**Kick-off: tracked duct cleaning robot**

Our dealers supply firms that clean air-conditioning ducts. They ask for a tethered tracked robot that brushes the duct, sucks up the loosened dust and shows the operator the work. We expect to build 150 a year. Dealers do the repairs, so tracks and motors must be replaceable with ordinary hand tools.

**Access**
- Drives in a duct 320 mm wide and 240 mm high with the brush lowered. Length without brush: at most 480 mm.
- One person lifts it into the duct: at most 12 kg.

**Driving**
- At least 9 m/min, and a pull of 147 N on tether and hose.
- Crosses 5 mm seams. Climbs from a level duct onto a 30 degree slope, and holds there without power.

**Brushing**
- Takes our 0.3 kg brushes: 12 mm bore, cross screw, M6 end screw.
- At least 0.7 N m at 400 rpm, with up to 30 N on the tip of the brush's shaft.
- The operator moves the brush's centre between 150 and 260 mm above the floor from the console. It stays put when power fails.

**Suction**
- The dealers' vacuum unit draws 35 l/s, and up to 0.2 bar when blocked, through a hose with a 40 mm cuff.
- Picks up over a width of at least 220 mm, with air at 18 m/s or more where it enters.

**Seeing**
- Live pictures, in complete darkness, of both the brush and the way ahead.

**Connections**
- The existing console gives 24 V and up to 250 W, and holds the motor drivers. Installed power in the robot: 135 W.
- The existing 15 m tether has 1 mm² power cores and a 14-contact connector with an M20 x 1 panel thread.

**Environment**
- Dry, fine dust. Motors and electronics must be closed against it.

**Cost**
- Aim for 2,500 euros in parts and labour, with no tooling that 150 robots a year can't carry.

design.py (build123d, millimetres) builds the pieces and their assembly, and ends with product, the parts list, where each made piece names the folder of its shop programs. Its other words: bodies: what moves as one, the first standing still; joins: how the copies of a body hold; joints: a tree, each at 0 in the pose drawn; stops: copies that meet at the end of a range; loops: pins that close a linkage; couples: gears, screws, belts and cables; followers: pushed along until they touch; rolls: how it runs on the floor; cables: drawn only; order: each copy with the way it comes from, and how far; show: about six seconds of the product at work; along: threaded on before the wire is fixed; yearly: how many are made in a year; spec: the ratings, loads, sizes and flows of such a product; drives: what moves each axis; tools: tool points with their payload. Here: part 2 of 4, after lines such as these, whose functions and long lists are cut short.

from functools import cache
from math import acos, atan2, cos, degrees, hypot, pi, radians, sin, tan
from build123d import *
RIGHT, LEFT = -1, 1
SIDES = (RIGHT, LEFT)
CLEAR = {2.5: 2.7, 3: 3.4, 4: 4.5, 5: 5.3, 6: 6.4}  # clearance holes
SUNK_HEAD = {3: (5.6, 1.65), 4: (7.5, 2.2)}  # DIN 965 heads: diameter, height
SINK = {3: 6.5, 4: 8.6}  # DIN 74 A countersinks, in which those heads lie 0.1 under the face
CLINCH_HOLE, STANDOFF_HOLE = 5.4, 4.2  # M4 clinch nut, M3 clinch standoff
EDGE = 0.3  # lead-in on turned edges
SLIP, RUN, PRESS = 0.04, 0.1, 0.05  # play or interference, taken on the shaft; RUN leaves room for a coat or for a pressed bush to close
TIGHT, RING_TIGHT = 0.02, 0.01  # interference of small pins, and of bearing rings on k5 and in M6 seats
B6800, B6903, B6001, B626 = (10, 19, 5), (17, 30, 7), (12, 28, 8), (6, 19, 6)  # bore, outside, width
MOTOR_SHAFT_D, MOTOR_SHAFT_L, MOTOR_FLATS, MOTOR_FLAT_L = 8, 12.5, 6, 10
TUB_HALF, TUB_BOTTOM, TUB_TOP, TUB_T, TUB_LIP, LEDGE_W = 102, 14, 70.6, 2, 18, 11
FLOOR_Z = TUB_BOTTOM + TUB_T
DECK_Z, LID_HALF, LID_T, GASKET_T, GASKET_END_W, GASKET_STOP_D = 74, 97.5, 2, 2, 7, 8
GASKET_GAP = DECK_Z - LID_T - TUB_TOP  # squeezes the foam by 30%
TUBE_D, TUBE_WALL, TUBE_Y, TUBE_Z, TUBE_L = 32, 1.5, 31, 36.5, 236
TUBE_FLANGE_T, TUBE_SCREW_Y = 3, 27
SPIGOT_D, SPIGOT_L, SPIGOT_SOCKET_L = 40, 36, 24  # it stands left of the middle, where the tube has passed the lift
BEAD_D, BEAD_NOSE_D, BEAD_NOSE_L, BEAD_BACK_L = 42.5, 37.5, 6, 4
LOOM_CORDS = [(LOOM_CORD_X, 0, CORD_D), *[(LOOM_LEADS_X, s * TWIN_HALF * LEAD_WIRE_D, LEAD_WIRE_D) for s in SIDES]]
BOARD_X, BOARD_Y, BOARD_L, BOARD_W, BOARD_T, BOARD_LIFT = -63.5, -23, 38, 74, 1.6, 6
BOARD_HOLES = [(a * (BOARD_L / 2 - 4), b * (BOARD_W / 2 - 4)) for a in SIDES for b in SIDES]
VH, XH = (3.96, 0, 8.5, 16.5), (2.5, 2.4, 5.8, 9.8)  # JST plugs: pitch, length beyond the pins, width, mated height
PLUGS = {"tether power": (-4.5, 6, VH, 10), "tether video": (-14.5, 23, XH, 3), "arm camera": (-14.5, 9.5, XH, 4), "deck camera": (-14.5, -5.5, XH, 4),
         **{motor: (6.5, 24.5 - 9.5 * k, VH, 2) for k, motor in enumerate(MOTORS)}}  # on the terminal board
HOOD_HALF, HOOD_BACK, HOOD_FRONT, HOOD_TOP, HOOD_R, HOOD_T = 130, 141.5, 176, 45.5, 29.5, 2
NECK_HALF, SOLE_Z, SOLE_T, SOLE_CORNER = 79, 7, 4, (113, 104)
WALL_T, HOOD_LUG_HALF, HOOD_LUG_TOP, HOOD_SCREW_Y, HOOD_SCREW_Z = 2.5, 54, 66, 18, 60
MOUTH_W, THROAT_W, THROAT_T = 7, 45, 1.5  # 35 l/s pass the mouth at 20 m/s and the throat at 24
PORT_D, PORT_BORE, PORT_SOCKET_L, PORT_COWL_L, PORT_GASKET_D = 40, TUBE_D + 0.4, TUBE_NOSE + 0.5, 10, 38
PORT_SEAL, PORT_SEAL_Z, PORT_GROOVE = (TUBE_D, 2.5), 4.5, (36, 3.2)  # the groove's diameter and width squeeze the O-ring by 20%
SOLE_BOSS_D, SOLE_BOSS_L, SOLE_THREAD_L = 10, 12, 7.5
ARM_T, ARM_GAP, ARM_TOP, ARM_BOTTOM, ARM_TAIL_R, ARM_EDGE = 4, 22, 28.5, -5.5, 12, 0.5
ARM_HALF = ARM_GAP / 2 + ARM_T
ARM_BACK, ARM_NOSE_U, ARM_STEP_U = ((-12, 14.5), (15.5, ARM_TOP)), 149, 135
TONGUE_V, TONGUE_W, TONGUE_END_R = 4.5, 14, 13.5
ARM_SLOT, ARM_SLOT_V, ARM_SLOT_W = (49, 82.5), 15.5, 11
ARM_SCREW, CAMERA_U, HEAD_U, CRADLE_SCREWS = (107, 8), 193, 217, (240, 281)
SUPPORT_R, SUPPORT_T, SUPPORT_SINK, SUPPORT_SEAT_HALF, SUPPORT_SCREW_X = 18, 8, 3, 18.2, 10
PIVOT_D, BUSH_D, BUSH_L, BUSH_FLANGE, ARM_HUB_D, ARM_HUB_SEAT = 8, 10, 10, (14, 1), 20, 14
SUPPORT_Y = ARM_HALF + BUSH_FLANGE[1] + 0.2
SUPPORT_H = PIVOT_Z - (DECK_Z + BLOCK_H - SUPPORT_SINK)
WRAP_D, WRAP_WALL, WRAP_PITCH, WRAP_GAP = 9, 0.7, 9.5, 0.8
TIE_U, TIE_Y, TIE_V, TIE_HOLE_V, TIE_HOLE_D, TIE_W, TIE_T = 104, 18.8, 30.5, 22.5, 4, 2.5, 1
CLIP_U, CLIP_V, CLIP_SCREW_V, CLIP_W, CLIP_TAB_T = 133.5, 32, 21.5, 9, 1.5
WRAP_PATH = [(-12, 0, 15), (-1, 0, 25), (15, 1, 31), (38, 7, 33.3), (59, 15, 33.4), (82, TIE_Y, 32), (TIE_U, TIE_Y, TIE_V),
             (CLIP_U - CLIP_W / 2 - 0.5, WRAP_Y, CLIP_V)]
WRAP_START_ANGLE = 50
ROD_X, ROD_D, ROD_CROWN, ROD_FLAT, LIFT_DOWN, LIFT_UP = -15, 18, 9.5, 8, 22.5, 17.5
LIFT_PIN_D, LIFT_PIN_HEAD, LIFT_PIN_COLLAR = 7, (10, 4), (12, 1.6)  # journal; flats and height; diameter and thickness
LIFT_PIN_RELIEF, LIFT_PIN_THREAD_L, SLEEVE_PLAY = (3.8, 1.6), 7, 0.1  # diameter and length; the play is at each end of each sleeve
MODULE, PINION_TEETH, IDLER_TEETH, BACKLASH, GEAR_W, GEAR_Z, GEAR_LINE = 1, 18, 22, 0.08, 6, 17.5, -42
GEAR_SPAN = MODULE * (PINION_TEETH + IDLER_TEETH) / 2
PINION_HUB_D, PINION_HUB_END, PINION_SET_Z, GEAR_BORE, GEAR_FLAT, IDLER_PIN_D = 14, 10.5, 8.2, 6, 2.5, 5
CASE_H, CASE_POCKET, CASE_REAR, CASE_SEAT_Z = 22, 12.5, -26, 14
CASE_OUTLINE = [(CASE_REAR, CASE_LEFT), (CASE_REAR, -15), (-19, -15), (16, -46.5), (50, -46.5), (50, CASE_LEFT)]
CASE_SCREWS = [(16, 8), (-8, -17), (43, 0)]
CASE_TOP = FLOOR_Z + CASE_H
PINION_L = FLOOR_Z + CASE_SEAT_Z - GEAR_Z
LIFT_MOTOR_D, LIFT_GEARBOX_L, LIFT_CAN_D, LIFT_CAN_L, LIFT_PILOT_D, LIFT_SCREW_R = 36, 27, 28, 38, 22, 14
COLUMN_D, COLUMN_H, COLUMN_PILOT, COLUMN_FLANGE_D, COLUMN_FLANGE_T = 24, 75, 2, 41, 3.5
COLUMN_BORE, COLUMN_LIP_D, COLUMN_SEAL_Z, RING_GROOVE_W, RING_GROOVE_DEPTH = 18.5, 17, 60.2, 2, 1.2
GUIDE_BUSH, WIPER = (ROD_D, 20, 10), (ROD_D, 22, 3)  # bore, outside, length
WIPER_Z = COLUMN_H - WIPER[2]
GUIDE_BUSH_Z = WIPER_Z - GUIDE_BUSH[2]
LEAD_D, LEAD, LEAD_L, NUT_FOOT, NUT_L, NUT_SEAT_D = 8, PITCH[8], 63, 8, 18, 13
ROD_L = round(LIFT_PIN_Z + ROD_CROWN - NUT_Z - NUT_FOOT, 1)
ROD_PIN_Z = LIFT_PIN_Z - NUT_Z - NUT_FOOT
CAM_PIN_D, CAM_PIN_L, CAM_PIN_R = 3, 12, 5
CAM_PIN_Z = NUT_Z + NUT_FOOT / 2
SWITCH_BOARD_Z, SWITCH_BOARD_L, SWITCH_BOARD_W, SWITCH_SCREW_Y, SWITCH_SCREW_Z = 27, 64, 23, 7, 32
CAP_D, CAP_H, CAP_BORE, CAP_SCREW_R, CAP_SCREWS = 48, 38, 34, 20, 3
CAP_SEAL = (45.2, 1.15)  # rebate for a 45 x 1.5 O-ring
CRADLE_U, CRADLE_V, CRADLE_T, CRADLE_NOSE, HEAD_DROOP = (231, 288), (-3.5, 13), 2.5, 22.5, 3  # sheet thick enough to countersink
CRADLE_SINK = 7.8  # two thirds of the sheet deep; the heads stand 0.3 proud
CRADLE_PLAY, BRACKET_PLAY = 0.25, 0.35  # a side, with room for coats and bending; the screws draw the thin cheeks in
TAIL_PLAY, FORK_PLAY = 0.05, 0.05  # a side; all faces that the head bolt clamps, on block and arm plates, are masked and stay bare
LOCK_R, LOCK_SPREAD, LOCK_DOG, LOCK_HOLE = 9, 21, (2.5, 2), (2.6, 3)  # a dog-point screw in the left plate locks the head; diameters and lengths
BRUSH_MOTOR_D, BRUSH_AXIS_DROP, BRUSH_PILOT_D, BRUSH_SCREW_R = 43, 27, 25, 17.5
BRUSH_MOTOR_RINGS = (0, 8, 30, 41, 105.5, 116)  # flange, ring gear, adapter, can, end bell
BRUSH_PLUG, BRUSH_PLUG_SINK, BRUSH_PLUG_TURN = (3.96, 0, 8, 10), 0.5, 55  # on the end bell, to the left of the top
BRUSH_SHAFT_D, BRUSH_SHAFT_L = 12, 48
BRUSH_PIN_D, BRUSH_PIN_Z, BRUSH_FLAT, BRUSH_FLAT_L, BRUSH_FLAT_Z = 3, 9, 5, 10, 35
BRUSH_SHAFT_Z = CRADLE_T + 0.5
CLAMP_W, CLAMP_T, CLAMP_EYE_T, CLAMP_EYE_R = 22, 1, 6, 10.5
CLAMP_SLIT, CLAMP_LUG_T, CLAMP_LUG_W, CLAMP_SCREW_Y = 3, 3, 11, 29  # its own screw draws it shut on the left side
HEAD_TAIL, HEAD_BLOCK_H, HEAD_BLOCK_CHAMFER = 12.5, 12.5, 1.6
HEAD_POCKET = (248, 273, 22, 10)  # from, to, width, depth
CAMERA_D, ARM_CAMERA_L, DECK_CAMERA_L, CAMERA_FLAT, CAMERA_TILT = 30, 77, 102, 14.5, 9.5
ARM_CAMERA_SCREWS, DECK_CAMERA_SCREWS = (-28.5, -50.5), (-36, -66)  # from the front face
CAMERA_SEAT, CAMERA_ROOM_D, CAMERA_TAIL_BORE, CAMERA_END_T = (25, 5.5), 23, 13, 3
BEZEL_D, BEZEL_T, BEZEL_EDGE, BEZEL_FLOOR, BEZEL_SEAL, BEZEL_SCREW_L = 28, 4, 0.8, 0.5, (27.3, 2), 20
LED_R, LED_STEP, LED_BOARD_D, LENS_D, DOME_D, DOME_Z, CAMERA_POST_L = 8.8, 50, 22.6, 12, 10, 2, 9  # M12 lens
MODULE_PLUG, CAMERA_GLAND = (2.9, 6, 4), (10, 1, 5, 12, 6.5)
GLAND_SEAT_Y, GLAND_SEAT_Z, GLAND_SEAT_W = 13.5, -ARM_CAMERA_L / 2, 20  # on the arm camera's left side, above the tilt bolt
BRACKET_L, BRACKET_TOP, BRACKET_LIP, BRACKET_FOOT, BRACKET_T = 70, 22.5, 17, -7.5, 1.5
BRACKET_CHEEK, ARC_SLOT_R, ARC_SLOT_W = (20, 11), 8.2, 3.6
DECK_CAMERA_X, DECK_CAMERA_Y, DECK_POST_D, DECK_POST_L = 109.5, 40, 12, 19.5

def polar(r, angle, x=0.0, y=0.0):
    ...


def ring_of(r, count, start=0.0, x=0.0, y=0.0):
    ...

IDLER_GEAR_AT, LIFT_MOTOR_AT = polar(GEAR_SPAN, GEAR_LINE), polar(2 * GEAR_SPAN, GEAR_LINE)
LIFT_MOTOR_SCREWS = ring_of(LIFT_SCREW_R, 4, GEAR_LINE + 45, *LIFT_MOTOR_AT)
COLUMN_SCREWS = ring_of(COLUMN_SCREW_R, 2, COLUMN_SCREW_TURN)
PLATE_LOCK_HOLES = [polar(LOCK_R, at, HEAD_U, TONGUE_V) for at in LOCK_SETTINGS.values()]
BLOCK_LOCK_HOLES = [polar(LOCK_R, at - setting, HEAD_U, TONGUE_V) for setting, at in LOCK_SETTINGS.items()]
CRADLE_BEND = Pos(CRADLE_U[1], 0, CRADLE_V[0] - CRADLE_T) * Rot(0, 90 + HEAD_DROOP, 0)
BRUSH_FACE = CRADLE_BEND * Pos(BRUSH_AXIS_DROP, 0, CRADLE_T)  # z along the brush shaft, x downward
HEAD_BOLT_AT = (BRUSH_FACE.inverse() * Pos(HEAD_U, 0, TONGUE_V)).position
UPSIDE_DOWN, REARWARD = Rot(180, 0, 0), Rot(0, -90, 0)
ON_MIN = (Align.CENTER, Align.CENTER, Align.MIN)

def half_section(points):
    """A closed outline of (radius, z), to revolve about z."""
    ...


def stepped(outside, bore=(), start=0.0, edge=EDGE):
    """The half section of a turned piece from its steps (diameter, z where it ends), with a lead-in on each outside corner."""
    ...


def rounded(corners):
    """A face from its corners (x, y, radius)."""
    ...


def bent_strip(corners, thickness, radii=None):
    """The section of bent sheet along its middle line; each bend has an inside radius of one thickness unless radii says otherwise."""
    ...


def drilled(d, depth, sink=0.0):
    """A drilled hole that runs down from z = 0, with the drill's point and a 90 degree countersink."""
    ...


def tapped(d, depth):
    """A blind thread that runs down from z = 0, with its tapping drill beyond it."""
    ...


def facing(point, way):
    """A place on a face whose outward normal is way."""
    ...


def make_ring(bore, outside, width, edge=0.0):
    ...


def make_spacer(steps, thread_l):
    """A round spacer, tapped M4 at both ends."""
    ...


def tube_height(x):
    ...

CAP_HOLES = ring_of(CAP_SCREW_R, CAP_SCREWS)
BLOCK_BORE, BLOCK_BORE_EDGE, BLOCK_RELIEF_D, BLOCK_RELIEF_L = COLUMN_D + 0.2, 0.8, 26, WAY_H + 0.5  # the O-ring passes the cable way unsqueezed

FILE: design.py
def make_tube_flange():
    with BuildPart() as flange:
        with BuildSketch():
            RectangleRounded(2 * TUBE_SCREW_Y + 14, TUBE_D + 10, 14)
            Circle(TUBE_D / 2 + 0.15, mode=Mode.SUBTRACT)
            with Locations(*[(s * TUBE_SCREW_Y, 0) for s in SIDES]):
                Circle(CLEAR[4] / 2, mode=Mode.SUBTRACT)
        extrude(amount=TUBE_FLANGE_T)
    return flange.part


def make_hose_spigot():
    """The rubber cuff of a 40 mm vacuum hose starts on its tapered nose and holds behind its bead; z runs rearward."""
    neck, bead, nose, socket, bore = SPIGOT_D / 2, BEAD_D / 2, BEAD_NOSE_D / 2, TUBE_D / 2 + 0.05, TUBE_D / 2 - TUBE_WALL
    crest = SPIGOT_L - BEAD_NOSE_L
    with BuildPart() as spigot:
        revolve(Plane.XZ * rounded([(socket + 0.5, 0, 0), (neck - 0.5, 0, 0), (neck, 0.5, 0), (neck, crest - 2 - BEAD_BACK_L, 0), (bead, crest - 2, 3),
                                    (bead, crest, 3), (nose, SPIGOT_L, 0.8), (bore + 2, SPIGOT_L, 0), (bore, SPIGOT_L - 2, 0), (bore, SPIGOT_SOCKET_L, 0),
                                    (socket, SPIGOT_SOCKET_L, 0), (socket, 0.5, 0)]), Axis.Z)
    return spigot.part


# Hood
SOLE_TOP = SOLE_Z + SOLE_T
WALL_TOP = HOOD_TOP - HOOD_T
PORT_Z = round(tube_height(TUB_HALF + PORT_SEAL_Z), 1)
PORT_ROOF, PORT_L = HOOD_TOP - PORT_Z, PORT_SOCKET_L + PORT_COWL_L
PORT_CONE_END = PORT_L - 2
SOLE_SCREWS = [(x + WALL_T + SOLE_BOSS_D / 2, s * (y - WALL_T - SOLE_BOSS_D / 2))
               for x, y in ((TUB_HALF, NECK_HALF), (HOOD_BACK, HOOD_HALF)) for s in SIDES]  # in the wall's corners


def port_notch():
    """Takes the port's socket, and opens the roof under its cowl."""
    socket, cowl = ((PORT_D / 2) ** 2 - (WALL_TOP - PORT_Z) ** 2) ** 0.5 + RUN, ((PORT_BORE / 2) ** 2 - PORT_ROOF ** 2) ** 0.5
    with BuildSketch() as notch:
        with BuildLine():
            Polyline((PORT_SOCKET_L, cowl), (PORT_SOCKET_L, socket), (0, socket), (0, -socket), (PORT_SOCKET_L, -socket), (PORT_SOCKET_L, -cowl))
            ThreePointArc((PORT_SOCKET_L, -cowl), (PORT_CONE_END, 0), (PORT_SOCKET_L, cowl))
        make_face()
    return notch.sketch


def make_hood_shell():
    top, front = HOOD_TOP - HOOD_T / 2, HOOD_FRONT - HOOD_T / 2
    with BuildPart() as shell:
        extrude(Plane.XZ * bent_strip([(TUB_HALF + WALL_T, top), (front, top), (front, SOLE_TOP)], HOOD_T, {1: HOOD_R - HOOD_T}), HOOD_HALF, both=True)
        with Locations(*[(HOOD_BACK - 25, s * (NECK_HALF + 30), top) for s in SIDES]):  # room for the tracks
            Box(50, 60, 2 * HOOD_T, mode=Mode.SUBTRACT)
        extrude(Pos(TUB_HALF, TUBE_Y, top) * port_notch(), HOOD_T, both=True, mode=Mode.SUBTRACT)
    return shell.part


def make_hood_wall():
    """One strip forms the back, both sides of the neck, both wings and both cheeks."""
    back, neck, wing, cheek = TUB_HALF + WALL_T / 2, NECK_HALF - WALL_T / 2, HOOD_BACK + WALL_T / 2, HOOD_HALF - WALL_T / 2
    half = [(back, neck), (wing, neck), (wing, cheek), (HOOD_FRONT, cheek)]
    inside = HOOD_FRONT - HOOD_T
    with BuildPart() as wall:
        extrude(Plane.XY.offset(SOLE_TOP) * bent_strip([(x, -y) for x, y in half[::-1]] + half, WALL_T), WALL_TOP - SOLE_TOP, dir=(0, 0, 1))
        extrude(Plane.XZ * rounded([(0, 0, 0), (inside, 0, 0), (inside, WALL_TOP, HOOD_R - HOOD_T), (0, WALL_TOP, 0)]), HOOD_HALF + 1,
                both=True, mode=Mode.INTERSECT)
        lug = [(-HOOD_LUG_HALF, WALL_TOP, 0), (HOOD_LUG_HALF, WALL_TOP, 0), (HOOD_LUG_HALF, HOOD_LUG_TOP, 6), (-HOOD_LUG_HALF, HOOD_LUG_TOP, 6)]
        extrude(Plane.YZ.offset(TUB_HALF) * rounded(lug), WALL_T, dir=(1, 0, 0))
        with BuildSketch(Plane.YZ.offset(TUB_HALF)):
            with Locations((TUBE_Y, PORT_Z)):
                Circle(PORT_D / 2 + RUN)
            with Locations(*[(s * HOOD_SCREW_Y, HOOD_SCREW_Z) for s in SIDES]):
                Circle(CLEAR[4] / 2)
        extrude(amount=WALL_T, mode=Mode.SUBTRACT)
    return wall.part


def make_hood_port():
    """z runs forward from the tub's wall, and x downward."""
    # A socket with an O-ring for the tube's nose, and a cowl that lies on the roof and keeps the tube's whole bore open
    outside, bore, rebate, groove, half = PORT_D / 2, PORT_BORE / 2, PORT_GASKET_D / 2, PORT_GROOVE[0] / 2, PORT_GROOVE[1] / 2
    with BuildPart() as port:
        revolve(half_section([(rebate, 0), (outside - EDGE, 0), (outside, EDGE), (outside, PORT_SOCKET_L), (outside - PORT_COWL_L, PORT_L),
                              (PORT_ROOF - 1, PORT_L), (PORT_ROOF - 1, PORT_CONE_END + 1), (PORT_ROOF, PORT_CONE_END), (bore, PORT_SOCKET_L),
                              (bore, PORT_SEAL_Z + half), (groove, PORT_SEAL_Z + half), (groove, PORT_SEAL_Z - half), (bore, PORT_SEAL_Z - half),
                              (bore, GASKET_GAP + 2 * EDGE), (bore + 2 * EDGE, GASKET_GAP), (rebate, GASKET_GAP)]), Axis.Z)
        with Locations((-PORT_ROOF, 0, PORT_SOCKET_L)):
            Box(PORT_D, PORT_D, PORT_COWL_L, align=(Align.MIN, Align.CENTER, Align.MIN), mode=Mode.SUBTRACT)
    return port.part


def make_port_gasket():
    # Hugs the tube and bears on the tub's wall, so that no dust enters the hole there; the vacuum ends at the O-ring ahead of it
    return make_ring(TUBE_D - 0.5, PORT_GASKET_D - 0.4, GASKET_T)


def make_hood_throat(side):
    # Blanks off a corner of the neck, so that the air keeps its speed on its way to the tube
    front, y = HOOD_BACK - 3, TUBE_Y + side * (THROAT_W + THROAT_T) / 2
    with BuildPart() as throat:
        extrude(Plane.XY.offset(SOLE_TOP) * bent_strip([(TUB_HALF + WALL_T, y), (front, y), (front, side * (NECK_HALF - WALL_T))], THROAT_T),
                WALL_TOP - SOLE_TOP, dir=(0, 0, 1))
    return throat.part


def make_hood_throat_right():
    return make_hood_throat(RIGHT)


def make_hood_throat_left():
    return make_hood_throat(LEFT)


def make_sole_boss():
    with BuildPart() as boss:
        revolve(stepped([(SOLE_BOSS_D, SOLE_BOSS_L)]), Axis.Z)
        with Locations(UPSIDE_DOWN):
            add(tapped(4, SOLE_THREAD_L), mode=Mode.SUBTRACT)
    return boss.part


def make_hood_sole():
    """With its four screws out, the whole hood lies open for cleaning."""
    half = [(TUB_HALF, NECK_HALF, 1), (SOLE_CORNER[0], NECK_HALF + 6, 4), (*SOLE_CORNER, 4), (HOOD_BACK, HOOD_HALF, 4), (HOOD_FRONT, HOOD_HALF, 1)]
    with BuildPart() as sole:
        with BuildSketch():
            add(rounded([(x, -y, r) for x, y, r in half] + half[::-1]))
            with Locations(((HOOD_BACK + HOOD_FRONT) / 2, 0)):  # the mouth
                SlotOverall(2 * HOOD_HALF - 10, MOUTH_W, rotation=90, mode=Mode.SUBTRACT)
        extrude(amount=SOLE_T)
        with Locations(*[Pos(x, y) * UPSIDE_DOWN for x, y in SOLE_SCREWS]):
            add(drilled(CLEAR[4], SOLE_T, SINK[4]), mode=Mode.SUBTRACT)
    return sole.part


# Lift
def gear_outline(teeth):
    """Involute teeth of 20 degrees, with a tooth on +x."""
    pitch = MODULE * teeth / 2
    base, tip, root = pitch * cos(radians(20)), pitch + MODULE, pitch - 1.25 * MODULE

    def half_tooth(r):
        roll = acos(min(base / r, 1))
        return degrees((pi * MODULE / 2 - BACKLASH) / (2 * pitch) + tan(radians(20)) - radians(20) - tan(roll) + roll)

    radii, step = (base, pitch, tip), 360 / teeth
    with BuildSketch() as outline:
        with BuildLine():
            for at in (k * step for k in range(teeth)):
                for hand in SIDES:
                    Line(polar(root, at + hand * half_tooth(base)), polar(base, at + hand * half_tooth(base)))
                    ThreePointArc(*[polar(r, at + hand * half_tooth(r)) for r in radii])
                ThreePointArc(*[polar(tip, at + hand * half_tooth(tip)) for hand in (-1, 0, 1)])
                ThreePointArc(*[polar(root, a) for a in (at + half_tooth(base), at + step / 2, at + step - half_tooth(base))])
        make_face()
    return outline.sketch


def make_lift_pinion():
    with BuildPart() as gear:
        revolve(stepped([(PINION_HUB_D, PINION_HUB_END), (9.5, PINION_L)]), Axis.Z)
        extrude(gear_outline(PINION_TEETH), GEAR_W)
        with Locations((0, 0, PINION_L)):
            add(drilled(GEAR_BORE, PINION_L, GEAR_BORE + 2 * EDGE), mode=Mode.SUBTRACT)
        with Locations(facing((0, 0, PINION_SET_Z), (1, 0, 0))):
            Cylinder(3 / 2, PINION_HUB_D, align=ON_MIN, mode=Mode.SUBTRACT)
    return gear.part


IDLER_GEAR_L = FLOOR_Z + CASE_POCKET - GEAR_Z - 0.2


def make_lift_idler():
    with BuildPart() as gear:
        revolve(stepped([(10, IDLER_GEAR_L)]), Axis.Z)
        extrude(gear_outline(IDLER_TEETH), GEAR_W)
        with Locations((0, 0, IDLER_GEAR_L)):
            add(drilled(IDLER_PIN_D, IDLER_GEAR_L, IDLER_PIN_D + 2 * EDGE), mode=Mode.SUBTRACT)
    return gear.part


IDLER_PIN_SEAT, IDLER_PIN_HEAD_D = 4, 8


def make_idler_pin():
    with BuildPart() as pin:
        revolve(stepped([(IDLER_PIN_HEAD_D, 0), (IDLER_PIN_D - SLIP, IDLER_GEAR_L + 0.2), (IDLER_PIN_SEAT + TIGHT, IDLER_GEAR_L + 9)], start=-1.1), Axis.Z)
    return pin.part


def gear_case_outline():
    return rounded([(x, y, r) for (x, y), r in zip(CASE_OUTLINE, (2, 2, 10, 10, 16, 6))])


def gear_pocket():
    with BuildSketch() as pocket:
        with Locations(IDLER_GEAR_AT):
            SlotCenterToCenter(2 * GEAR_SPAN, 25.4, rotation=GEAR_LINE)
        with Locations(LIFT_MOTOR_AT):
            Circle(LIFT_SCREW_R + 3.5)
    return pocket.sketch


CASE_THREAD_L, CASE_M3_L, SWITCH_THREAD_L, CASE_BORE, CASE_PILOT_D = 9.5, 6.5, 5.5, 16, LIFT_PILOT_D + 0.1
CASE_SET_Z = GEAR_Z + PINION_SET_Z - FLOOR_Z


def make_gear_case():
    """Stands open side down on the tub's floor; the lead screw is its z axis."""
    with BuildPart() as case:
        extrude(gear_case_outline(), CASE_H, dir=(0, 0, 1))
        extrude(gear_pocket(), CASE_POCKET, mode=Mode.SUBTRACT)
        Hole(CASE_BORE / 2)
        with Locations((0, 0, CASE_H)):
            Hole((B626[1] - RING_TIGHT) / 2, CASE_H - CASE_SEAT_Z)
            Hole(COLUMN_D / 2, COLUMN_PILOT)
        with Locations(LIFT_MOTOR_AT):
            Hole(CASE_PILOT_D / 2)
        with Locations(IDLER_GEAR_AT):
            Hole(IDLER_PIN_SEAT / 2)
        with Locations(*LIFT_MOTOR_SCREWS):
            Hole(CLEAR[3] / 2)
        with Locations(*[(x, y, CASE_H) for x, y in COLUMN_SCREWS]):
            add(tapped(3, CASE_M3_L), mode=Mode.SUBTRACT)
        with Locations(*[Pos(x, y) * UPSIDE_DOWN for x, y in CASE_SCREWS]):
            add(tapped(4, CASE_THREAD_L), mode=Mode.SUBTRACT)
        with Locations(*[facing((CASE_REAR, s * SWITCH_SCREW_Y, SWITCH_SCREW_Z - FLOOR_Z), (-1, 0, 0)) for s in SIDES]):
            add(tapped(3, SWITCH_THREAD_L), mode=Mode.SUBTRACT)
        with Locations(facing((0, 0, CASE_SET_Z), (0, 1, 0))):  # way in for the set screw's key
            Cylinder(CLEAR[3] / 2, 20, align=ON_MIN, mode=Mode.SUBTRACT)
    return case.part


COLUMN_SLOT = (CAM_PIN_Z - LIFT_DOWN - CASE_TOP, CAM_PIN_Z + LIFT_UP - CASE_TOP)
COLUMN_SLOT_W, COLUMN_FLAT = CAM_PIN_D + 0.2, 13


def column_slot():
    """Keeps the nut from turning and ends its travel."""
    with BuildSketch(Plane.YZ) as slot:
        with Locations((0, sum(COLUMN_SLOT) / 2)):
            SlotOverall(LIFT_DOWN + LIFT_UP + CAM_PIN_D + RUN, COLUMN_SLOT_W, rotation=90)
    return slot.sketch


def make_lift_column():
    """The rod runs in a bush at its top and the nut in its bore; the lip at its foot holds the screw's bearing down."""
    half, deep = RING_GROOVE_W / 2, 2 * RING_GROOVE_DEPTH
    with BuildPart() as column:
        revolve(stepped([(COLUMN_D - RUN, 0), (COLUMN_FLANGE_D, COLUMN_FLANGE_T), (COLUMN_D, COLUMN_SEAL_Z - half),
                         (BLOCK_BORE - deep, COLUMN_SEAL_Z + half), (COLUMN_D, COLUMN_H)],
                        [(COLUMN_LIP_D, 0), (COLUMN_BORE, GUIDE_BUSH_Z), (GUIDE_BUSH[1], WIPER_Z), (WIPER[1], COLUMN_H)], start=-COLUMN_PILOT, edge=0), Axis.Z)
        ends = [column.faces().sort_by(Axis.Z)[k] for k in (0, -1)]
        mouth = [e for e in column.edges().filter_by(GeomType.CIRCLE) if abs(e.radius - GUIDE_BUSH[1] / 2) + abs(e.arc_center.Z - WIPER_Z) < 0.01]
        chamfer(ends[0].edges() + ends[1].edges() + mouth, EDGE)
        with Locations(*[(0, s * (COLUMN_FLAT + COLUMN_D / 2), 0) for s in SIDES]):  # flats clear the suction tube
            Box(COLUMN_FLANGE_D, COLUMN_D, 2 * COLUMN_FLANGE_T, mode=Mode.SUBTRACT)
        with Locations(*[(x, y, COLUMN_FLANGE_T) for x, y in COLUMN_SCREWS]):
            add(drilled(CLEAR[3], COLUMN_FLANGE_T, SINK[3]), mode=Mode.SUBTRACT)
        extrude(column_slot(), COLUMN_D, dir=(-1, 0, 0), mode=Mode.SUBTRACT)
    return column.part


LEAD_JOURNAL = PINION_L + B626[2]
LEAD_COLLAR, LEAD_RELIEF = (10, 1.5), (6, 3)  # diameter, length
LEAD_FLAT_L, LEAD_FLAT_Z = 5, PINION_SET_Z + 0.9  # the flat's lower shoulder catches the set screw when the rod is pulled up
LEAD_START = LEAD_JOURNAL + LEAD_COLLAR[1] + LEAD_RELIEF[1]


def make_lead_screw():
    """Threaded M8 above the collar, like its nut; z = 0 is its lower end."""
    with BuildPart() as screw:
        revolve(stepped([(GEAR_BORE, LEAD_JOURNAL), (LEAD_COLLAR[0], LEAD_JOURNAL + LEAD_COLLAR[1]), (LEAD_RELIEF[0], LEAD_START),
                         (LEAD_D, LEAD_JOURNAL + LEAD_L)]), Axis.Z)
        with Locations((GEAR_FLAT, 0, LEAD_FLAT_Z)):
            Box(GEAR_BORE, GEAR_BORE, LEAD_FLAT_L, align=(Align.MIN, Align.CENTER, Align.CENTER), mode=Mode.SUBTRACT)
    return screw.part


def make_lift_nut():
    with BuildPart() as nut:
        revolve(stepped([(COLUMN_BORE - RUN, NUT_FOOT), (NUT_SEAT_D + PRESS, NUT_L)], [(LEAD_D, NUT_L)]), Axis.Z)
        with Locations(facing((0, 0, NUT_FOOT / 2), (-1, 0, 0))):
            Cylinder((CAM_PIN_D - TIGHT) / 2, ROD_D, align=ON_MIN, mode=Mode.SUBTRACT)
    return nut.part


ROD_BORE, ROD_BORE_L, ROD_FLAT_L = 10, 54, 17


def make_lift_rod():
    with BuildPart() as rod:
        revolve(stepped([(ROD_D - SLIP, ROD_L)], edge=0.8), Axis.Z)
        with Locations(UPSIDE_DOWN):
            add(drilled(ROD_BORE, ROD_BORE_L), mode=Mode.SUBTRACT)
            Hole(NUT_SEAT_D / 2, NUT_L - NUT_FOOT + 0.5)
        with Locations(*[(0, s * (ROD_FLAT + 2), ROD_L) for s in SIDES]):
            Box(ROD_D, 4, 2 * ROD_FLAT_L, mode=Mode.SUBTRACT)
        with Locations(facing((0, 0, ROD_PIN_Z), (0, 1, 0))):
            Hole(LIFT_PIN_D / 2)
    return rod.part


PIN_SLEEVE_L = ARM_HALF + 0.5 - ROD_FLAT
LIFT_PIN_GRIP = 2 * (ROD_FLAT + PIN_SLEEVE_L + 2 * SLEEVE_PLAY)


def make_pin_sleeve():
    """A roller: it turns on the greased lift pin and rolls in the arm's slot."""
    return make_ring(LIFT_PIN_D, ARM_SLOT_W - RUN, PIN_SLEEVE_L, EDGE)


def make_lift_pin():
    """A shoulder bolt; z = 0 is the underside of its collar. The M5 nut locks its washer on the shoulder, so that both sleeves stay free."""
    (collar, collar_t), (flats, head_h), thread_start = LIFT_PIN_COLLAR, LIFT_PIN_HEAD, LIFT_PIN_GRIP + LIFT_PIN_RELIEF[1]
    with BuildPart() as pin:
        revolve(stepped([(collar, 0), (LIFT_PIN_D - SLIP, LIFT_PIN_GRIP), (LIFT_PIN_RELIEF[0], thread_start), (5, thread_start + LIFT_PIN_THREAD_L)],
                        start=-collar_t - head_h), Axis.Z)
        with BuildSketch(Plane.XY.offset(-collar_t)):
            Circle(collar)
            add(hexagon(flats), mode=Mode.SUBTRACT)
        extrude(amount=-head_h, mode=Mode.SUBTRACT)
    return pin.part


def make_lift_gearmotor():
    """Planetary gearmotor: the mounting face is z = 0, and the output points to +z."""
    with BuildPart() as motor:
        revolve(stepped([(LIFT_CAN_D, -LIFT_GEARBOX_L), (LIFT_MOTOR_D, 0), (LIFT_PILOT_D, 2)], [(0, -10), (GEAR_BORE, 2)],
                        start=-LIFT_GEARBOX_L - LIFT_CAN_L), Axis.Z)
        with Locations(*ring_of(LIFT_SCREW_R, 4, 45)):
            Hole(3 / 2, 8)
    return motor.part


CAP_THREAD_L, CAP_TOP_T = 7.5, 2.5


def make_motor_cap():
    with BuildPart() as cap:
        revolve(stepped([CAP_SEAL, (CAP_D, CAP_H)], [(CAP_BORE, CAP_H - CAP_TOP_T), (0, CAP_H)], edge=0), Axis.Z)
        fillet(cap.faces().sort_by(Axis.Z)[-1].edges(), 4)
        with Locations(*[Pos(x, y) * UPSIDE_DOWN for x, y in CAP_HOLES]):
            add(tapped(3, CAP_THREAD_L), mode=Mode.SUBTRACT)
    return cap.part


SWITCH_PINS = (-5.08, 0, 5.08)  # common, normally open, normally closed


def make_switch_board():
    """x runs up from its lower edge; the switches stand on its top face."""
    with BuildPart() as board:
        with BuildSketch():
            RectangleRounded(SWITCH_BOARD_L, SWITCH_BOARD_W, 2, align=(Align.MIN, Align.CENTER))
            with Locations(*[(SWITCH_SCREW_Z - SWITCH_BOARD_Z, s * SWITCH_SCREW_Y) for s in SIDES]):
                Circle(3.2 / 2, mode=Mode.SUBTRACT)
        extrude(amount=BOARD_T)
    return board.part


def make_terminal_board():
    with BuildPart() as board:
        with BuildSketch():
            RectangleRounded(BOARD_L, BOARD_W, 3)
            with Locations(*BOARD_HOLES):
                Circle(3.2 / 2, mode=Mode.SUBTRACT)
            for x, y, series, pins in PLUGS.values():
                if series == VH:  # holes for the power pins
                    with Locations((x, y)), GridLocations(0, VH[0], 1, pins):
                        Circle(1.7 / 2, mode=Mode.SUBTRACT)
        extrude(amount=BOARD_T)
    return board.part


def make_plug(series, pins):
    """A header with its keyed plug latched on; the row of pins runs along y."""
    pitch, ends, width, height = series
    with BuildPart() as plug:
        Box(width, pins * pitch + ends, height, align=ON_MIN)
        with Locations((width / 2, 0, 0.7 * height)):
            Box(1.6, 1.2 * pitch, 0.6 * height)
    return plug.part


def make_limit_switch():
    with BuildPart() as switch:
        Box(12.8, 5.8, 6.5, align=ON_MIN)
    return switch.part


LEVER_ROOT = (-5, 6.65)


def make_switch_lever():
    """Simulated roller: its hump stands 12 above the board, opens the switch at 10, and is pressed to 9 by the cam pin."""
    with BuildPart() as lever:
        extrude(Plane.XZ * bent_strip([LEVER_ROOT, (2.4, 9.1), (3.2, 11.7), (4.6, 12), (5.8, 10.2)], 0.3), 2, both=True)
    return lever.part


# Arm: plates are drawn in u, v
TONGUE_LOW, TONGUE_HIGH = TONGUE_V - TONGUE_W / 2, TONGUE_V + TONGUE_W / 2
CAMERA_SPACER_SEAT, CAMERA_SPACER_END_L = 7.5, 2.5


def arm_outline():
    tail = ARM_BACK[0][0]
    with BuildSketch() as outline:
        add(rounded([(tail, -ARM_TAIL_R, 11), (8, -ARM_TAIL_R, 10), (18, ARM_BOTTOM, 12), (ARM_STEP_U, ARM_BOTTOM, 1), (ARM_STEP_U + 2, TONGUE_LOW, 1),
                     (HEAD_U, TONGUE_LOW, 0), (HEAD_U, TONGUE_HIGH, 0), (ARM_NOSE_U, TONGUE_HIGH, 1), (ARM_NOSE_U, ARM_TOP, 10),
                     (*ARM_BACK[1], 3), (*ARM_BACK[0], 10)]))
        with BuildSketch(mode=Mode.PRIVATE) as tip:
            with Locations((HEAD_U, TONGUE_V)):
                Circle(TONGUE_END_R)
                Rectangle(4 * TONGUE_END_R, TONGUE_W, mode=Mode.INTERSECT)
        add(tip.sketch)
    return outline.sketch


def arm_slot(width=ARM_SLOT_W):
    with BuildSketch() as slot:
        with Locations((sum(ARM_SLOT) / 2, ARM_SLOT_V)):
            SlotCenterToCenter(ARM_SLOT[1] - ARM_SLOT[0], width)
    return slot.sketch

def make_arm_plate(side=RIGHT):
    """Bare of coat are the slot's milled flanks, the tongue's inner face where the head block lies, and the seat of the head bolt's washer."""
    with BuildPart() as plate:
        extrude(arm_outline(), ARM_T, dir=(0, 0, 1))
        extrude(arm_slot(), ARM_T, mode=Mode.SUBTRACT)
        chamfer(plate.faces().sort_by(Axis.Z)[-1].outer_wire().edges(), ARM_EDGE)
        chamfer(plate.faces().sort_by(Axis.Z)[-1].inner_wires()[0].edges(), EDGE)
        with BuildSketch():
            Circle(ARM_HUB_SEAT / 2)
            with Locations((CAMERA_U, TONGUE_V)):
                Circle(CAMERA_SPACER_SEAT / 2)
            with Locations((HEAD_U, TONGUE_V)):
                Circle(CLEAR[5] / 2)
        extrude(amount=ARM_T, mode=Mode.SUBTRACT)
        with Locations((*ARM_SCREW, ARM_T)):
            add(drilled(CLEAR[4], ARM_T, SINK[4]), mode=Mode.SUBTRACT)
        if side == LEFT:
            with Locations(*PLATE_LOCK_HOLES, (CLIP_U, CLIP_SCREW_V)):  # tapped M4 for the head's lock screw and the loom's clip
                Hole(4 / 2)
            with Locations((TIE_U, TIE_HOLE_V)):
                Hole(TIE_HOLE_D / 2)
            mirror(about=Plane.XY, mode=Mode.REPLACE)
    return plate.part


def make_arm_plate_right():
    return make_arm_plate(RIGHT)


def make_arm_plate_left():
    return make_arm_plate(LEFT)


SUPPORT_THREAD_L = 10


def make_arm_support():
    """The pivot is its z axis, and its foot lies toward -y."""
    with BuildPart() as support:
        with BuildSketch():
            Circle(SUPPORT_R)
            Rectangle(2 * SUPPORT_R, SUPPORT_H, align=(Align.CENTER, Align.MAX))
            with Locations((0, -SUPPORT_H)):
                Rectangle(2 * SUPPORT_R, SUPPORT_R, align=(Align.CENTER, Align.MAX), mode=Mode.SUBTRACT)
            Circle(PIVOT_D / 2, mode=Mode.SUBTRACT)
        extrude(amount=SUPPORT_T)
        with Locations(*[facing((s * SUPPORT_SCREW_X, -SUPPORT_H, SUPPORT_T / 2), (0, -1, 0)) for s in SIDES]):
            add(tapped(4, SUPPORT_THREAD_L), mode=Mode.SUBTRACT)
    return support.part


def make_arm_hub():
    seat = ARM_HUB_SEAT + PRESS
    with BuildPart() as hub:
        revolve(stepped([(seat, -ARM_GAP / 2), (ARM_HUB_D, ARM_GAP / 2), (seat, ARM_HALF)], [(BUSH_D, ARM_HALF)], start=-ARM_HALF), Axis.Z)
    return hub.part


def make_pivot_bush():
    with BuildPart() as bush:
        revolve(stepped([(BUSH_D + PRESS, 0), BUSH_FLANGE], [(PIVOT_D, BUSH_FLANGE[1])], start=-BUSH_L), Axis.Z)
    return bush.part


PIVOT_GRIP, PIVOT_RELIEF, PIVOT_THREAD_L, PIVOT_HEAD_FLATS = 2 * (SUPPORT_Y + SUPPORT_T + RUN), 1.6, 9, 11


def make_pivot_shaft():
    """z = 0 is the underside of its head; the M6 nut locks on the shoulder, so that it can't pinch the arm."""
    thread_start = PIVOT_GRIP + PIVOT_RELIEF
    with BuildPart() as shaft:
        revolve(stepped([(13, 0), (PIVOT_D - RUN, PIVOT_GRIP), (4.6, thread_start), (6, thread_start + PIVOT_THREAD_L)], start=-3), Axis.Z)
        with Locations(*[(0, s * (PIVOT_HEAD_FLATS / 2 + 1), -2) for s in SIDES]):  # for the spanner
            Box(13, 2, 4, mode=Mode.SUBTRACT)
    return shaft.part


ARM_SPACER_D, ARM_SPACER_THREAD_L = 10, 9.5


def make_arm_spacer():
    return make_spacer([(ARM_SPACER_D, ARM_GAP)], ARM_SPACER_THREAD_L)


def make_camera_spacer():
    """Its ends stand in the arm plates, which so keep it in line for the tilt bolt."""
    end, length = CAMERA_SPACER_SEAT - RUN, ARM_GAP + CAMERA_SPACER_END_L
    with BuildPart() as spacer:
        revolve(stepped([(end, 0), (ARM_SPACER_D, ARM_GAP), (end, length)], [(CLEAR[5], length)], start=-CAMERA_SPACER_END_L), Axis.Z)
    return spacer.part


def wrap_line():
    ends = [Vector(1, 0, 0).rotate(Axis.Y, -angle) for angle in (WRAP_START_ANGLE, 0)]
    return Edge.make_spline([Vector(place) for place in WRAP_PATH], ends, scale=False)


def make_spiral_wrap():
    line, steps, half = wrap_line(), 8, (WRAP_PITCH - WRAP_GAP) / 2
    turns = int(line.length / WRAP_PITCH) - 1
    pitch = (line.length - 2 * half) / turns

    def section(k):
        at, angle = (half + pitch * k / steps) / line.length, 2 * pi * k / steps
        way = line.tangent_at(at)
        down = Vector(way.Z, 0, -way.X).normalized()
        out = down * cos(angle) + way.cross(down) * sin(angle)
        return Wire.make_polygon([line.position_at(at) + way * along + out * r for along, r in corners])

    corners = ((-half, WRAP_D / 2), (half, WRAP_D / 2), (half, WRAP_D / 2 - WRAP_WALL), (-half, WRAP_D / 2 - WRAP_WALL))
    with BuildPart() as wrap:
        add(Solid.make_loft([section(k) for k in range(turns * steps + 1)]))
    return wrap.part


def make_cable_tie():
    """Passes the hole in the left plate and draws the wrap tight to the plate's edge; drawn in the arm's y and v."""
    low, r = TIE_HOLE_V + ((TIE_HOLE_D / 2) ** 2 - (TIE_W / 2) ** 2) ** 0.5, WRAP_D / 2

    def tangent(y, v, hand):
        return polar(r, degrees(atan2(v - TIE_V, y - TIE_Y) + hand * acos(r / hypot(y - TIE_Y, v - TIE_V))), TIE_Y, TIE_V)

    over, under = tangent(ARM_GAP / 2, ARM_TOP, -1), tangent(ARM_HALF, low, 1)
    with BuildSketch() as held:
        with BuildLine():
            Polyline(over, (ARM_GAP / 2, ARM_TOP), (ARM_GAP / 2, low), (ARM_HALF, low), under)
            ThreePointArc(under, (TIE_Y + r, TIE_V), over)
        make_face()
    with BuildPart() as tie:
        with BuildSketch():
            offset(held.sketch, TIE_T)
            add(held.sketch, mode=Mode.SUBTRACT)
        extrude(amount=TIE_W / 2, both=True)
        with Locations((ARM_GAP / 2, (low + ARM_TOP) / 2)):
            Box(3.6, 4.5, 4.5, align=(Align.MAX, Align.CENTER, Align.CENTER))
    return tie.part


def make_loom_clip():
    """P-clip whose rubber lining closes on the bare cords; z runs along them, x downward and y away from the plate."""
    r, drop = WRAP_D / 2, CLIP_V - CLIP_SCREW_V
    with BuildPart() as clip:
        with BuildSketch(Plane.XZ.offset(r)):
            Rectangle(drop, CLIP_W, align=(Align.MIN, Align.CENTER))
            with Locations((drop, 0)):
                Circle(CLIP_W / 2)
                Circle(CLEAR[4] / 2, mode=Mode.SUBTRACT)
        extrude(amount=-CLIP_TAB_T)
        Cylinder(r, CLIP_W)
        for x, y, d in LOOM_CORDS:
            with Locations((x, y)):
                Hole(d / 2)
    return clip.part


# Head: drawn in the arm's frame, x = u and z = v
HEAD_BLOCK_Z = CRADLE_V[0] + CRADLE_T
HEAD_BOLT_HOLE, HEAD_THREAD_L, HEAD_FORK_END = 5.1, 9, HEAD_U + CLAMP_EYE_R + 4


def head_block_outline():
    tail, root, end, fork, cheek = HEAD_U - HEAD_TAIL, CRADLE_U[0] + 1, CRADLE_U[1], CLAMP_EYE_T / 2 + FORK_PLAY, ARM_GAP / 2 - TAIL_PLAY
    half = [(HEAD_FORK_END + 2, fork, fork - 0.1), (tail, fork, 1), (tail, cheek, 1), (root + 3, cheek, 3), (root + 3, ARM_HALF, 0.5), (end, ARM_HALF, 0.5)]
    return rounded([(x, -y, r) for x, y, r in half] + half[::-1])


def head_pocket():
    with BuildSketch() as pocket:
        with Locations((sum(HEAD_POCKET[:2]) / 2, 0)):
            RectangleRounded(HEAD_POCKET[1] - HEAD_POCKET[0], HEAD_POCKET[2], 4.5)
    return pocket.sketch


def make_head_block():
    with BuildPart() as block:
        extrude(Plane.XY.offset(HEAD_BLOCK_Z) * head_block_outline(), HEAD_BLOCK_H, dir=(0, 0, 1))
        with Locations(*[Pos(0, s * ARM_HALF, HEAD_BLOCK_Z) * Rot(45, 0, 0) for s in SIDES]):  # clears the cradle's bends
            Box(4 * CRADLE_U[1], HEAD_BLOCK_CHAMFER * 2 ** 0.5, HEAD_BLOCK_CHAMFER * 2 ** 0.5, mode=Mode.SUBTRACT)
        extrude(Plane.XY.offset(HEAD_BLOCK_Z) * head_pocket(), HEAD_POCKET[3], mode=Mode.SUBTRACT)
        with Locations(facing((HEAD_U, 0, TONGUE_V), (0, 1, 0))):
            Hole(HEAD_BOLT_HOLE / 2)
        with Locations(*[facing((u, ARM_GAP / 2 - TAIL_PLAY, v), (0, LEFT, 0)) for u, v in BLOCK_LOCK_HOLES]):
            add(drilled(*LOCK_HOLE), mode=Mode.SUBTRACT)
        with Locations(*[facing((u, s * ARM_HALF, TONGUE_V), (0, s, 0)) for u in CRADLE_SCREWS for s in SIDES]):
            add(tapped(4, HEAD_THREAD_L), mode=Mode.SUBTRACT)
    return block.part


BRUSH_HOLES = ring_of(BRUSH_SCREW_R, 4, 45)
BRUSH_PLUG_AT = Rot(0, 0, -BRUSH_PLUG_TURN) * Pos(BRUSH_PLUG_SINK - BRUSH_MOTOR_D / 2, 0, -sum(BRUSH_MOTOR_RINGS[-2:]) / 2) * REARWARD
CRADLE_HALF = ARM_HALF + CRADLE_PLAY + CRADLE_T


def make_cradle():
    side, web, neck = CRADLE_HALF - CRADLE_T / 2, CRADLE_V[0] + CRADLE_T / 2, ARM_HALF - CRADLE_T - 0.5
    with BuildPart() as cradle:
        section = bent_strip([(-side, CRADLE_V[1]), (-side, web), (side, web), (side, CRADLE_V[1])], CRADLE_T)
        extrude(Plane.YZ.offset(CRADLE_U[0]) * section, CRADLE_U[1] - CRADLE_U[0], dir=(1, 0, 0))
        with BuildSketch(Plane.YZ.offset(CRADLE_U[1])):
            with Locations((0, web)):
                Rectangle(2 * neck, CRADLE_T)
        revolve(axis=Axis(CRADLE_BEND.position, (0, 1, 0)), revolution_arc=90 + HEAD_DROOP)
        with BuildSketch(Plane(BRUSH_FACE)):  # face of a 42 mm planetary gearmotor: pilot 25, four M4 on 35
            Circle(CRADLE_NOSE)
            Rectangle(BRUSH_AXIS_DROP, 2 * neck, align=(Align.MAX, Align.CENTER))
            Circle(BRUSH_PILOT_D / 2 + 0.1, mode=Mode.SUBTRACT)
        extrude(amount=CRADLE_T)
        with Locations(*[BRUSH_FACE * Pos(x, y, CRADLE_T) for x, y in BRUSH_HOLES]):
            add(drilled(CLEAR[4], CRADLE_T, CRADLE_SINK), mode=Mode.SUBTRACT)
        with Locations(*[facing((u, s * CRADLE_HALF, TONGUE_V), (0, s, 0)) for u in CRADLE_SCREWS for s in SIDES]):
            add(drilled(CLEAR[4], CRADLE_T + 0.5, CRADLE_SINK), mode=Mode.SUBTRACT)
    return cradle.part


def make_brush_motor_part(k):
    """Part k of the brush gearmotor, counted back from its mounting face at z = 0."""
    front, back = -BRUSH_MOTOR_RINGS[k], -BRUSH_MOTOR_RINGS[k + 1]
    with BuildPart() as part:
        if k == 0:
            revolve(stepped([(BRUSH_MOTOR_D, 0), (BRUSH_PILOT_D, 2)], [(MOTOR_SHAFT_D, 2)], start=back), Axis.Z)
            with Locations(*BRUSH_HOLES):
                Hole(4 / 2)
        elif k == 2:  # two rings with a seam between them
            for start, end in ((back, (back + front) / 2), ((back + front) / 2, front)):
                revolve(stepped([(BRUSH_MOTOR_D, end)], start=start), Axis.Z)
        else:
            revolve(stepped([(BRUSH_MOTOR_D, front)], start=back), Axis.Z)
        if k == 4:  # seat of the plug
            with Locations(BRUSH_PLUG_AT):
                Box(BRUSH_MOTOR_D, BRUSH_MOTOR_D, BRUSH_PLUG_SINK, align=ON_MIN, mode=Mode.SUBTRACT)
    return part.part


CLAMP_Z = HEAD_BOLT_AT.Z + 1
CLAMP_SCREW_AT = Pos(CLAMP_SLIT / 2 + CLAMP_LUG_T, CLAMP_SCREW_Y, CLAMP_Z) * Rot(0, 90, 0)


def make_band_clamp():
    """Hinged pipe hanger: a ribbed band round z, its hinge toward +x, its eye on the head bolt, and two lugs for its own screw toward +y."""
    # Its two parts and their hinge pin are drawn as one solid
    bore, out, at = BRUSH_MOTOR_D / 2, BRUSH_MOTOR_D / 2 + CLAMP_T, CLAMP_Z
    back, front = at - CLAMP_W / 2, at + CLAMP_W / 2
    with BuildPart() as clamp:
        with BuildSketch(Plane.XZ):
            with BuildLine():
                Polyline((out, at + 5), (out, front), (bore, front), (bore, back), (out, back), (out, at - 5))
                ThreePointArc((out, at - 5), (out + 1.4, at), (out, at + 5))
            make_face()
        revolve(axis=Axis.Z)
        with BuildSketch(Plane.XZ):
            with Locations((HEAD_BOLT_AT.X, HEAD_BOLT_AT.Z)):
                Circle(CLAMP_EYE_R)
                Rectangle(-HEAD_BOLT_AT.X - bore - 0.3, 2 * CLAMP_EYE_R - 1, align=(Align.MIN, Align.CENTER))
                Circle(CLEAR[5] / 2, mode=Mode.SUBTRACT)
        extrude(amount=CLAMP_EYE_T / 2, both=True)
        with Locations(*[(out + 3.2, 0, at + k * 7.4) for k in (-1, 0, 1)]):
            Cylinder(3.6, 7)
        with Locations((out + 3.2, 0, at - 1)):
            Cylinder(1.6, CLAMP_W + 6)
        with BuildSketch(Plane.YZ):
            with Locations((CLAMP_SCREW_Y, at)):
                Circle(CLAMP_LUG_W / 2)
                Rectangle(CLAMP_SCREW_Y - bore, CLAMP_LUG_W, align=(Align.MAX, Align.CENTER))
        extrude(amount=CLAMP_SLIT / 2 + CLAMP_LUG_T, both=True)
        with Locations((0, 0, at)):
            Box(CLAMP_SLIT, 2 * CLAMP_SCREW_Y, CLAMP_W, align=(Align.CENTER, Align.MIN, Align.CENTER), mode=Mode.SUBTRACT)
        with Locations(CLAMP_SCREW_AT):  # the upper lug is tapped
            Hole(CLEAR[4] / 2, CLAMP_LUG_T)
            Hole(4 / 2, CLAMP_SLIT + 2 * CLAMP_LUG_T)
    return clamp.part


BRUSH_BORE_L, BRUSH_THREAD_L = 18, 14


def make_brush_shaft():
    with BuildPart() as shaft:
        revolve(stepped([(BRUSH_SHAFT_D, BRUSH_SHAFT_L)]), Axis.Z)
        with Locations(UPSIDE_DOWN):
            add(drilled(MOTOR_SHAFT_D, BRUSH_BORE_L, MOTOR_SHAFT_D + 2 * EDGE), mode=Mode.SUBTRACT)
        with Locations((0, 0, BRUSH_SHAFT_L)):  # M6 keeps the brush's hub on
            add(tapped(6, BRUSH_THREAD_L), mode=Mode.SUBTRACT)
        with Locations((0, BRUSH_FLAT, BRUSH_FLAT_Z)):  # the hub's cross screw drives on this flat, either way round
            Box(BRUSH_SHAFT_D, BRUSH_SHAFT_D, BRUSH_FLAT_L, align=(Align.CENTER, Align.MIN, Align.CENTER), mode=Mode.SUBTRACT)
        with Locations(facing((0, 0, BRUSH_PIN_Z), (1, 0, 0))):
            Hole((BRUSH_PIN_D - TIGHT) / 2)
    return shaft.part


def make_brush_motor_shaft():
    with BuildPart() as shaft:
        revolve(stepped([(MOTOR_SHAFT_D, 20)], start=-BRUSH_MOTOR_RINGS[1]), Axis.Z)
        with Locations(facing((0, 0, BRUSH_SHAFT_Z + BRUSH_PIN_Z), (1, 0, 0))):
            Hole(BRUSH_PIN_D / 2)
    return shaft.part


# Cameras: z forward from the housing's front face, x downward
LED_ANGLES = [middle + k * LED_STEP for middle in (90, 270) for k in (-1, 0, 1)]
LEDS, LED_PLACES, CAMERA_POSTS = len(LED_ANGLES), [polar(LED_R, angle) for angle in LED_ANGLES], ring_of(LED_R, 2)
LED_LEAD_ANGLE = 90 + LED_STEP / 2
LED_LEADS = [polar(LED_R + s * 1.1, LED_LEAD_ANGLE) for s in SIDES]
LED_BOARD_Z, LED_BOARD_BORE = BEZEL_FLOOR - BOARD_T, LENS_D + 0.4
SENSOR_Z = LED_BOARD_Z - CAMERA_POST_L
CAMERA_FLOOR_Z, CAMERA_THREAD_L = SENSOR_Z - BOARD_T, 5.2
BEZEL_SPIGOT_L, BEZEL_GAP, LED_HOLE, FOCUS_ROOM = 5, 0.2, 4, 0.5
GLAND_SEAT = Pos(0, GLAND_SEAT_Y, GLAND_SEAT_Z) * Rot(-90, 0, 0)


def make_camera_housing(length, screws, cord_hole=0):
    """The sensor board lies on a floor in it, and the bezel's two screws in that floor keep the horizon level."""
    with BuildPart() as housing:
        revolve(stepped([(CAMERA_D, 0)],
                        [(cord_hole, CAMERA_END_T - length), (CAMERA_TAIL_BORE, CAMERA_FLOOR_Z), (CAMERA_ROOM_D, -CAMERA_SEAT[1]),
                         (CAMERA_SEAT[0], -BEZEL_SEAL[1]), (BEZEL_SEAL[0], 0)], start=-length, edge=0), Axis.Z)
        ends = [housing.faces().sort_by(Axis.Z)[k] for k in (0, -1)]
        chamfer(ends[0].outer_wire().edges() + ends[1].edges(), EDGE)
        with Locations(*[(x, y, CAMERA_FLOOR_Z) for x, y in CAMERA_POSTS]):
            add(tapped(2.5, CAMERA_THREAD_L), mode=Mode.SUBTRACT)
        with Locations((CAMERA_FLAT, 0, 0)):  # seat on the bracket
            Box(2, CAMERA_D, 3 * length, align=(Align.MIN, Align.CENTER, Align.CENTER), mode=Mode.SUBTRACT)
        with Locations(*[facing((0, 0, z), (1, 0, 0)) for z in screws]):
            Cylinder(3 / 2, CAMERA_D, align=ON_MIN, mode=Mode.SUBTRACT)
    return housing.part


def make_arm_camera_housing():
    with BuildPart() as housing:
        add(make_camera_housing(ARM_CAMERA_L, ARM_CAMERA_SCREWS))
        with Locations(GLAND_SEAT):  # M10 x 1 for the cord's gland
            Box(CAMERA_D, GLAND_SEAT_W, CAMERA_D, align=ON_MIN, mode=Mode.SUBTRACT)
            Hole(CAMERA_GLAND[0] / 2, GLAND_SEAT_Y)
    return housing.part


def make_deck_camera_housing():
    return make_camera_housing(DECK_CAMERA_L, DECK_CAMERA_SCREWS, CAMERA_GLAND[0])


def make_camera_bezel():
    """Slides in on its O-ring; its screws clamp it, both boards and the posts to the housing's floor before its rim can seat."""
    bore, spigot, head, lens = CAMERA_ROOM_D / 2, (CAMERA_SEAT[0] - RUN) / 2, BEZEL_D / 2, LENS_D / 2 + 0.1
    with BuildPart() as bezel:
        revolve(half_section([(bore, -BEZEL_SPIGOT_L), (spigot - EDGE, -BEZEL_SPIGOT_L), (spigot, EDGE - BEZEL_SPIGOT_L), (spigot, BEZEL_GAP), (head, BEZEL_GAP),
                              (head, BEZEL_T - BEZEL_EDGE), (head - BEZEL_EDGE, BEZEL_T), (DOME_D / 2 + 0.1, BEZEL_T), (DOME_D / 2 + 0.1, DOME_Z + 1),
                              (lens, DOME_Z + 1), (lens, BEZEL_FLOOR), (bore, BEZEL_FLOOR)]), Axis.Z)
        with Locations(*LED_PLACES):
            Hole(LED_HOLE / 2)
        with Locations(*CAMERA_POSTS):
            Hole(CLEAR[2.5] / 2)
    return bezel.part


def make_dome():
    with BuildPart() as dome:
        with BuildSketch(Plane.XZ):
            with Locations((0, 1.5)):
                Circle(DOME_D / 2)
            Rectangle(LENS_D, 3, mode=Mode.SUBTRACT)
            Rectangle(DOME_D, 1.5, align=(Align.CENTER, Align.MIN))
            Rectangle(LENS_D, 1, align=(Align.CENTER, Align.MIN))
            with Locations((0, 1.5)):
                Circle(DOME_D / 2 - 1, mode=Mode.SUBTRACT)
            Rectangle(DOME_D - 2, 3, mode=Mode.SUBTRACT)
            Rectangle(LENS_D, LENS_D, align=(Align.MIN, Align.MIN), mode=Mode.INTERSECT)
        revolve(axis=Axis.Z)
    return dome.part


def make_led_board():
    with BuildPart() as board:
        with BuildSketch():
            Circle(LED_BOARD_D / 2)
            Circle(LED_BOARD_BORE / 2, mode=Mode.SUBTRACT)
            with Locations(*CAMERA_POSTS):
                Circle(CLEAR[2.5] / 2, mode=Mode.SUBTRACT)
        extrude(amount=BOARD_T)
    return board.part


def make_led():
    with BuildPart() as led:
        revolve(stepped([(3.8, 1), (3, 5.16)], edge=0), Axis.Z)
        fillet(led.faces().sort_by(Axis.Z)[-1].edges(), 1.45)
    return led.part


def make_camera_module():
    """Sensor board with its lens holder, M12 lens and plug; z = 0 is the board's front face."""
    with BuildPart() as module:
        revolve(stepped([(LED_BOARD_D, 0), (13.4, 7), (LENS_D, DOME_Z - FOCUS_ROOM - SENSOR_Z)], start=-BOARD_T, edge=0), Axis.Z)
        with Locations((0, 0, -BOARD_T - MODULE_PLUG[2] / 2)):
            Box(*MODULE_PLUG)
        with Locations(*CAMERA_POSTS):
            Hole(CLEAR[2.5] / 2)
    return module.part


def make_camera_post():
    return make_ring(CLEAR[2.5], 4, CAMERA_POST_L)


BRACKET_HALF = ARM_HALF + BRACKET_PLAY + BRACKET_T
BRACKET_SCREWS = [ARM_CAMERA_L / 2 + z for z in ARM_CAMERA_SCREWS]


def make_camera_bracket():
    """x along the camera, z up from the tilt bolt."""
    side, web, end = BRACKET_HALF - BRACKET_T / 2, BRACKET_TOP - BRACKET_T / 2, BRACKET_L / 2
    half = [(BRACKET_CHEEK[1], BRACKET_FOOT, 8), (BRACKET_CHEEK[0], BRACKET_LIP, 1), (end, BRACKET_LIP, 1), (end, BRACKET_TOP + 1, 0)]
    with BuildPart() as bracket:
        extrude(Plane.YZ * bent_strip([(-side, BRACKET_FOOT - 1), (-side, web), (side, web), (side, BRACKET_FOOT - 1)], BRACKET_T), end + 1, both=True)
        with BuildSketch(Plane.XZ):
            add(rounded(half + [(-x, z, r) for x, z, r in half[::-1]]))
            Circle(CLEAR[5] / 2, mode=Mode.SUBTRACT)
            SlotArc(Edge.make_circle(ARC_SLOT_R, start_angle=0, end_angle=180), ARC_SLOT_W, mode=Mode.SUBTRACT)
        extrude(amount=2 * ARM_HALF, both=True, mode=Mode.INTERSECT)
        with Locations(*[(x, 0, BRACKET_TOP) for x in BRACKET_SCREWS]):
            Hole(CLEAR[3] / 2, BRACKET_T)
    return bracket.part


def make_deck_post():
    return make_ring(CLEAR[3], DECK_POST_D, DECK_POST_L, EDGE)


# Standard parts
def hexagon(across_flats):
    with BuildSketch() as outline:
        RegularPolygon(across_flats / 2, 6, major_radius=False)
    return outline.sketch


def make_screw(d, length, head, key=0.0, cross=0.0):
    """head: its outline (radius, z) from the shank up; key: hexagon socket; cross: cross recess."""
    top = head[-1][1]
    with BuildPart() as screw:
        revolve(half_section([(0, -length), (0.4 * d, -length), (d / 2, 0.1 * d - length), *head, (0, top)]), Axis.Z)
        if key:
            extrude(Plane.XY.offset(top) * hexagon(key), -min(0.7 * key, 0.6 * (top + 1.5)), mode=Mode.SUBTRACT)
        if cross:
            with Locations((0, 0, top)):
                Box(cross, d / 5, 0.6 * d, mode=Mode.SUBTRACT)
                Box(d / 5, cross, 0.6 * d, mode=Mode.SUBTRACT)
    return screw.part


def make_countersunk_screw(d, length):
    across, height = SUNK_HEAD[d]
    return make_screw(d, length, [(d / 2, -height), (across / 2, (across - d) / 2 - height), (across / 2, 0)], cross=1.05 * d)


def seated(d, sink):
    """The top of a countersunk head, from the face that is sunk for it."""
    return Pos(0, 0, SUNK_HEAD[d][1] - (sink - d) / 2)


def make_pan_screw(d, length):
    r, h = {2.5: (2.5, 2.1), 3: (2.8, 2.4)}[d]
    return make_screw(d, length, [(d / 2, 0), (r, 0), (r, 0.45 * h), (0.85 * r, 0.8 * h), (0.58 * r, h)], cross=d)


def make_button_screw(d, length):
    r, h, key = {3: (2.85, 1.65, 2), 4: (3.8, 2.2, 2.5), 6: (5.25, 3.3, 4)}[d]
    return make_screw(d, length, [(d / 2, 0), (r, 0), (r, 0.15 * h), (0.9 * r, 0.4 * h), (0.7 * r, 0.75 * h), (0.46 * r, h)], key=key)


def make_cap_screw(d, length):
    r, key = {3: (2.75, 2.5), 4: (3.5, 3), 5: (4.25, 4)}[d]
    return make_screw(d, length, [(d / 2, 0), (r, 0), (r, 0.9 * d), (r - 0.1 * d, d)], key=key)


def make_set_screw(d, length):
    return make_screw(d, length, [(d / 2, 0)], key=d / 2)


def make_dog_screw(d, length, dog):
    with BuildPart() as screw:
        add(make_set_screw(d, length - dog[1]))
        with Locations((0, 0, -length)):
            Cylinder(dog[0] / 2, dog[1], align=ON_MIN)
    return screw.part


def make_hexagon(across_flats, height):
    corner = across_flats / 3 ** 0.5
    with BuildPart() as head:
        extrude(hexagon(across_flats), height)
        revolve(half_section([(0, 0), (across_flats / 2, 0), (corner + 0.1, 0.6), (corner + 0.1, height - 0.6), (across_flats / 2 - 0.1, height),
                              (0, height)]), Axis.Z, mode=Mode.INTERSECT)
    return head.part


def make_hex_bolt(d, length):
    with BuildPart() as bolt:
        add(make_screw(d, length, [(d / 2, 0)]))
        add(make_hexagon(1.6 * d, 0.7 * d))
    return bolt.part


def make_lock_nut(d):
    across, metal, whole = {5: (8, 4.7, 6.2), 6: (10, 5.2, 7)}[d]
    with BuildPart() as nut:
        add(make_hexagon(across, metal))
        Cylinder(0.45 * across, whole, align=ON_MIN)
        Hole(d / 2)
    return nut.part


def make_dowel(d, length):
    with BuildPart() as dowel:
        revolve(stepped([(d, length)]), Axis.Z)
    return dowel.part


def make_clinch_nut():
    with BuildPart() as nut:
        revolve(stepped([(CLINCH_HOLE, 0), (7.9, 2)], [(4, 2)], start=-0.9, edge=0), Axis.Z)
    return nut.part
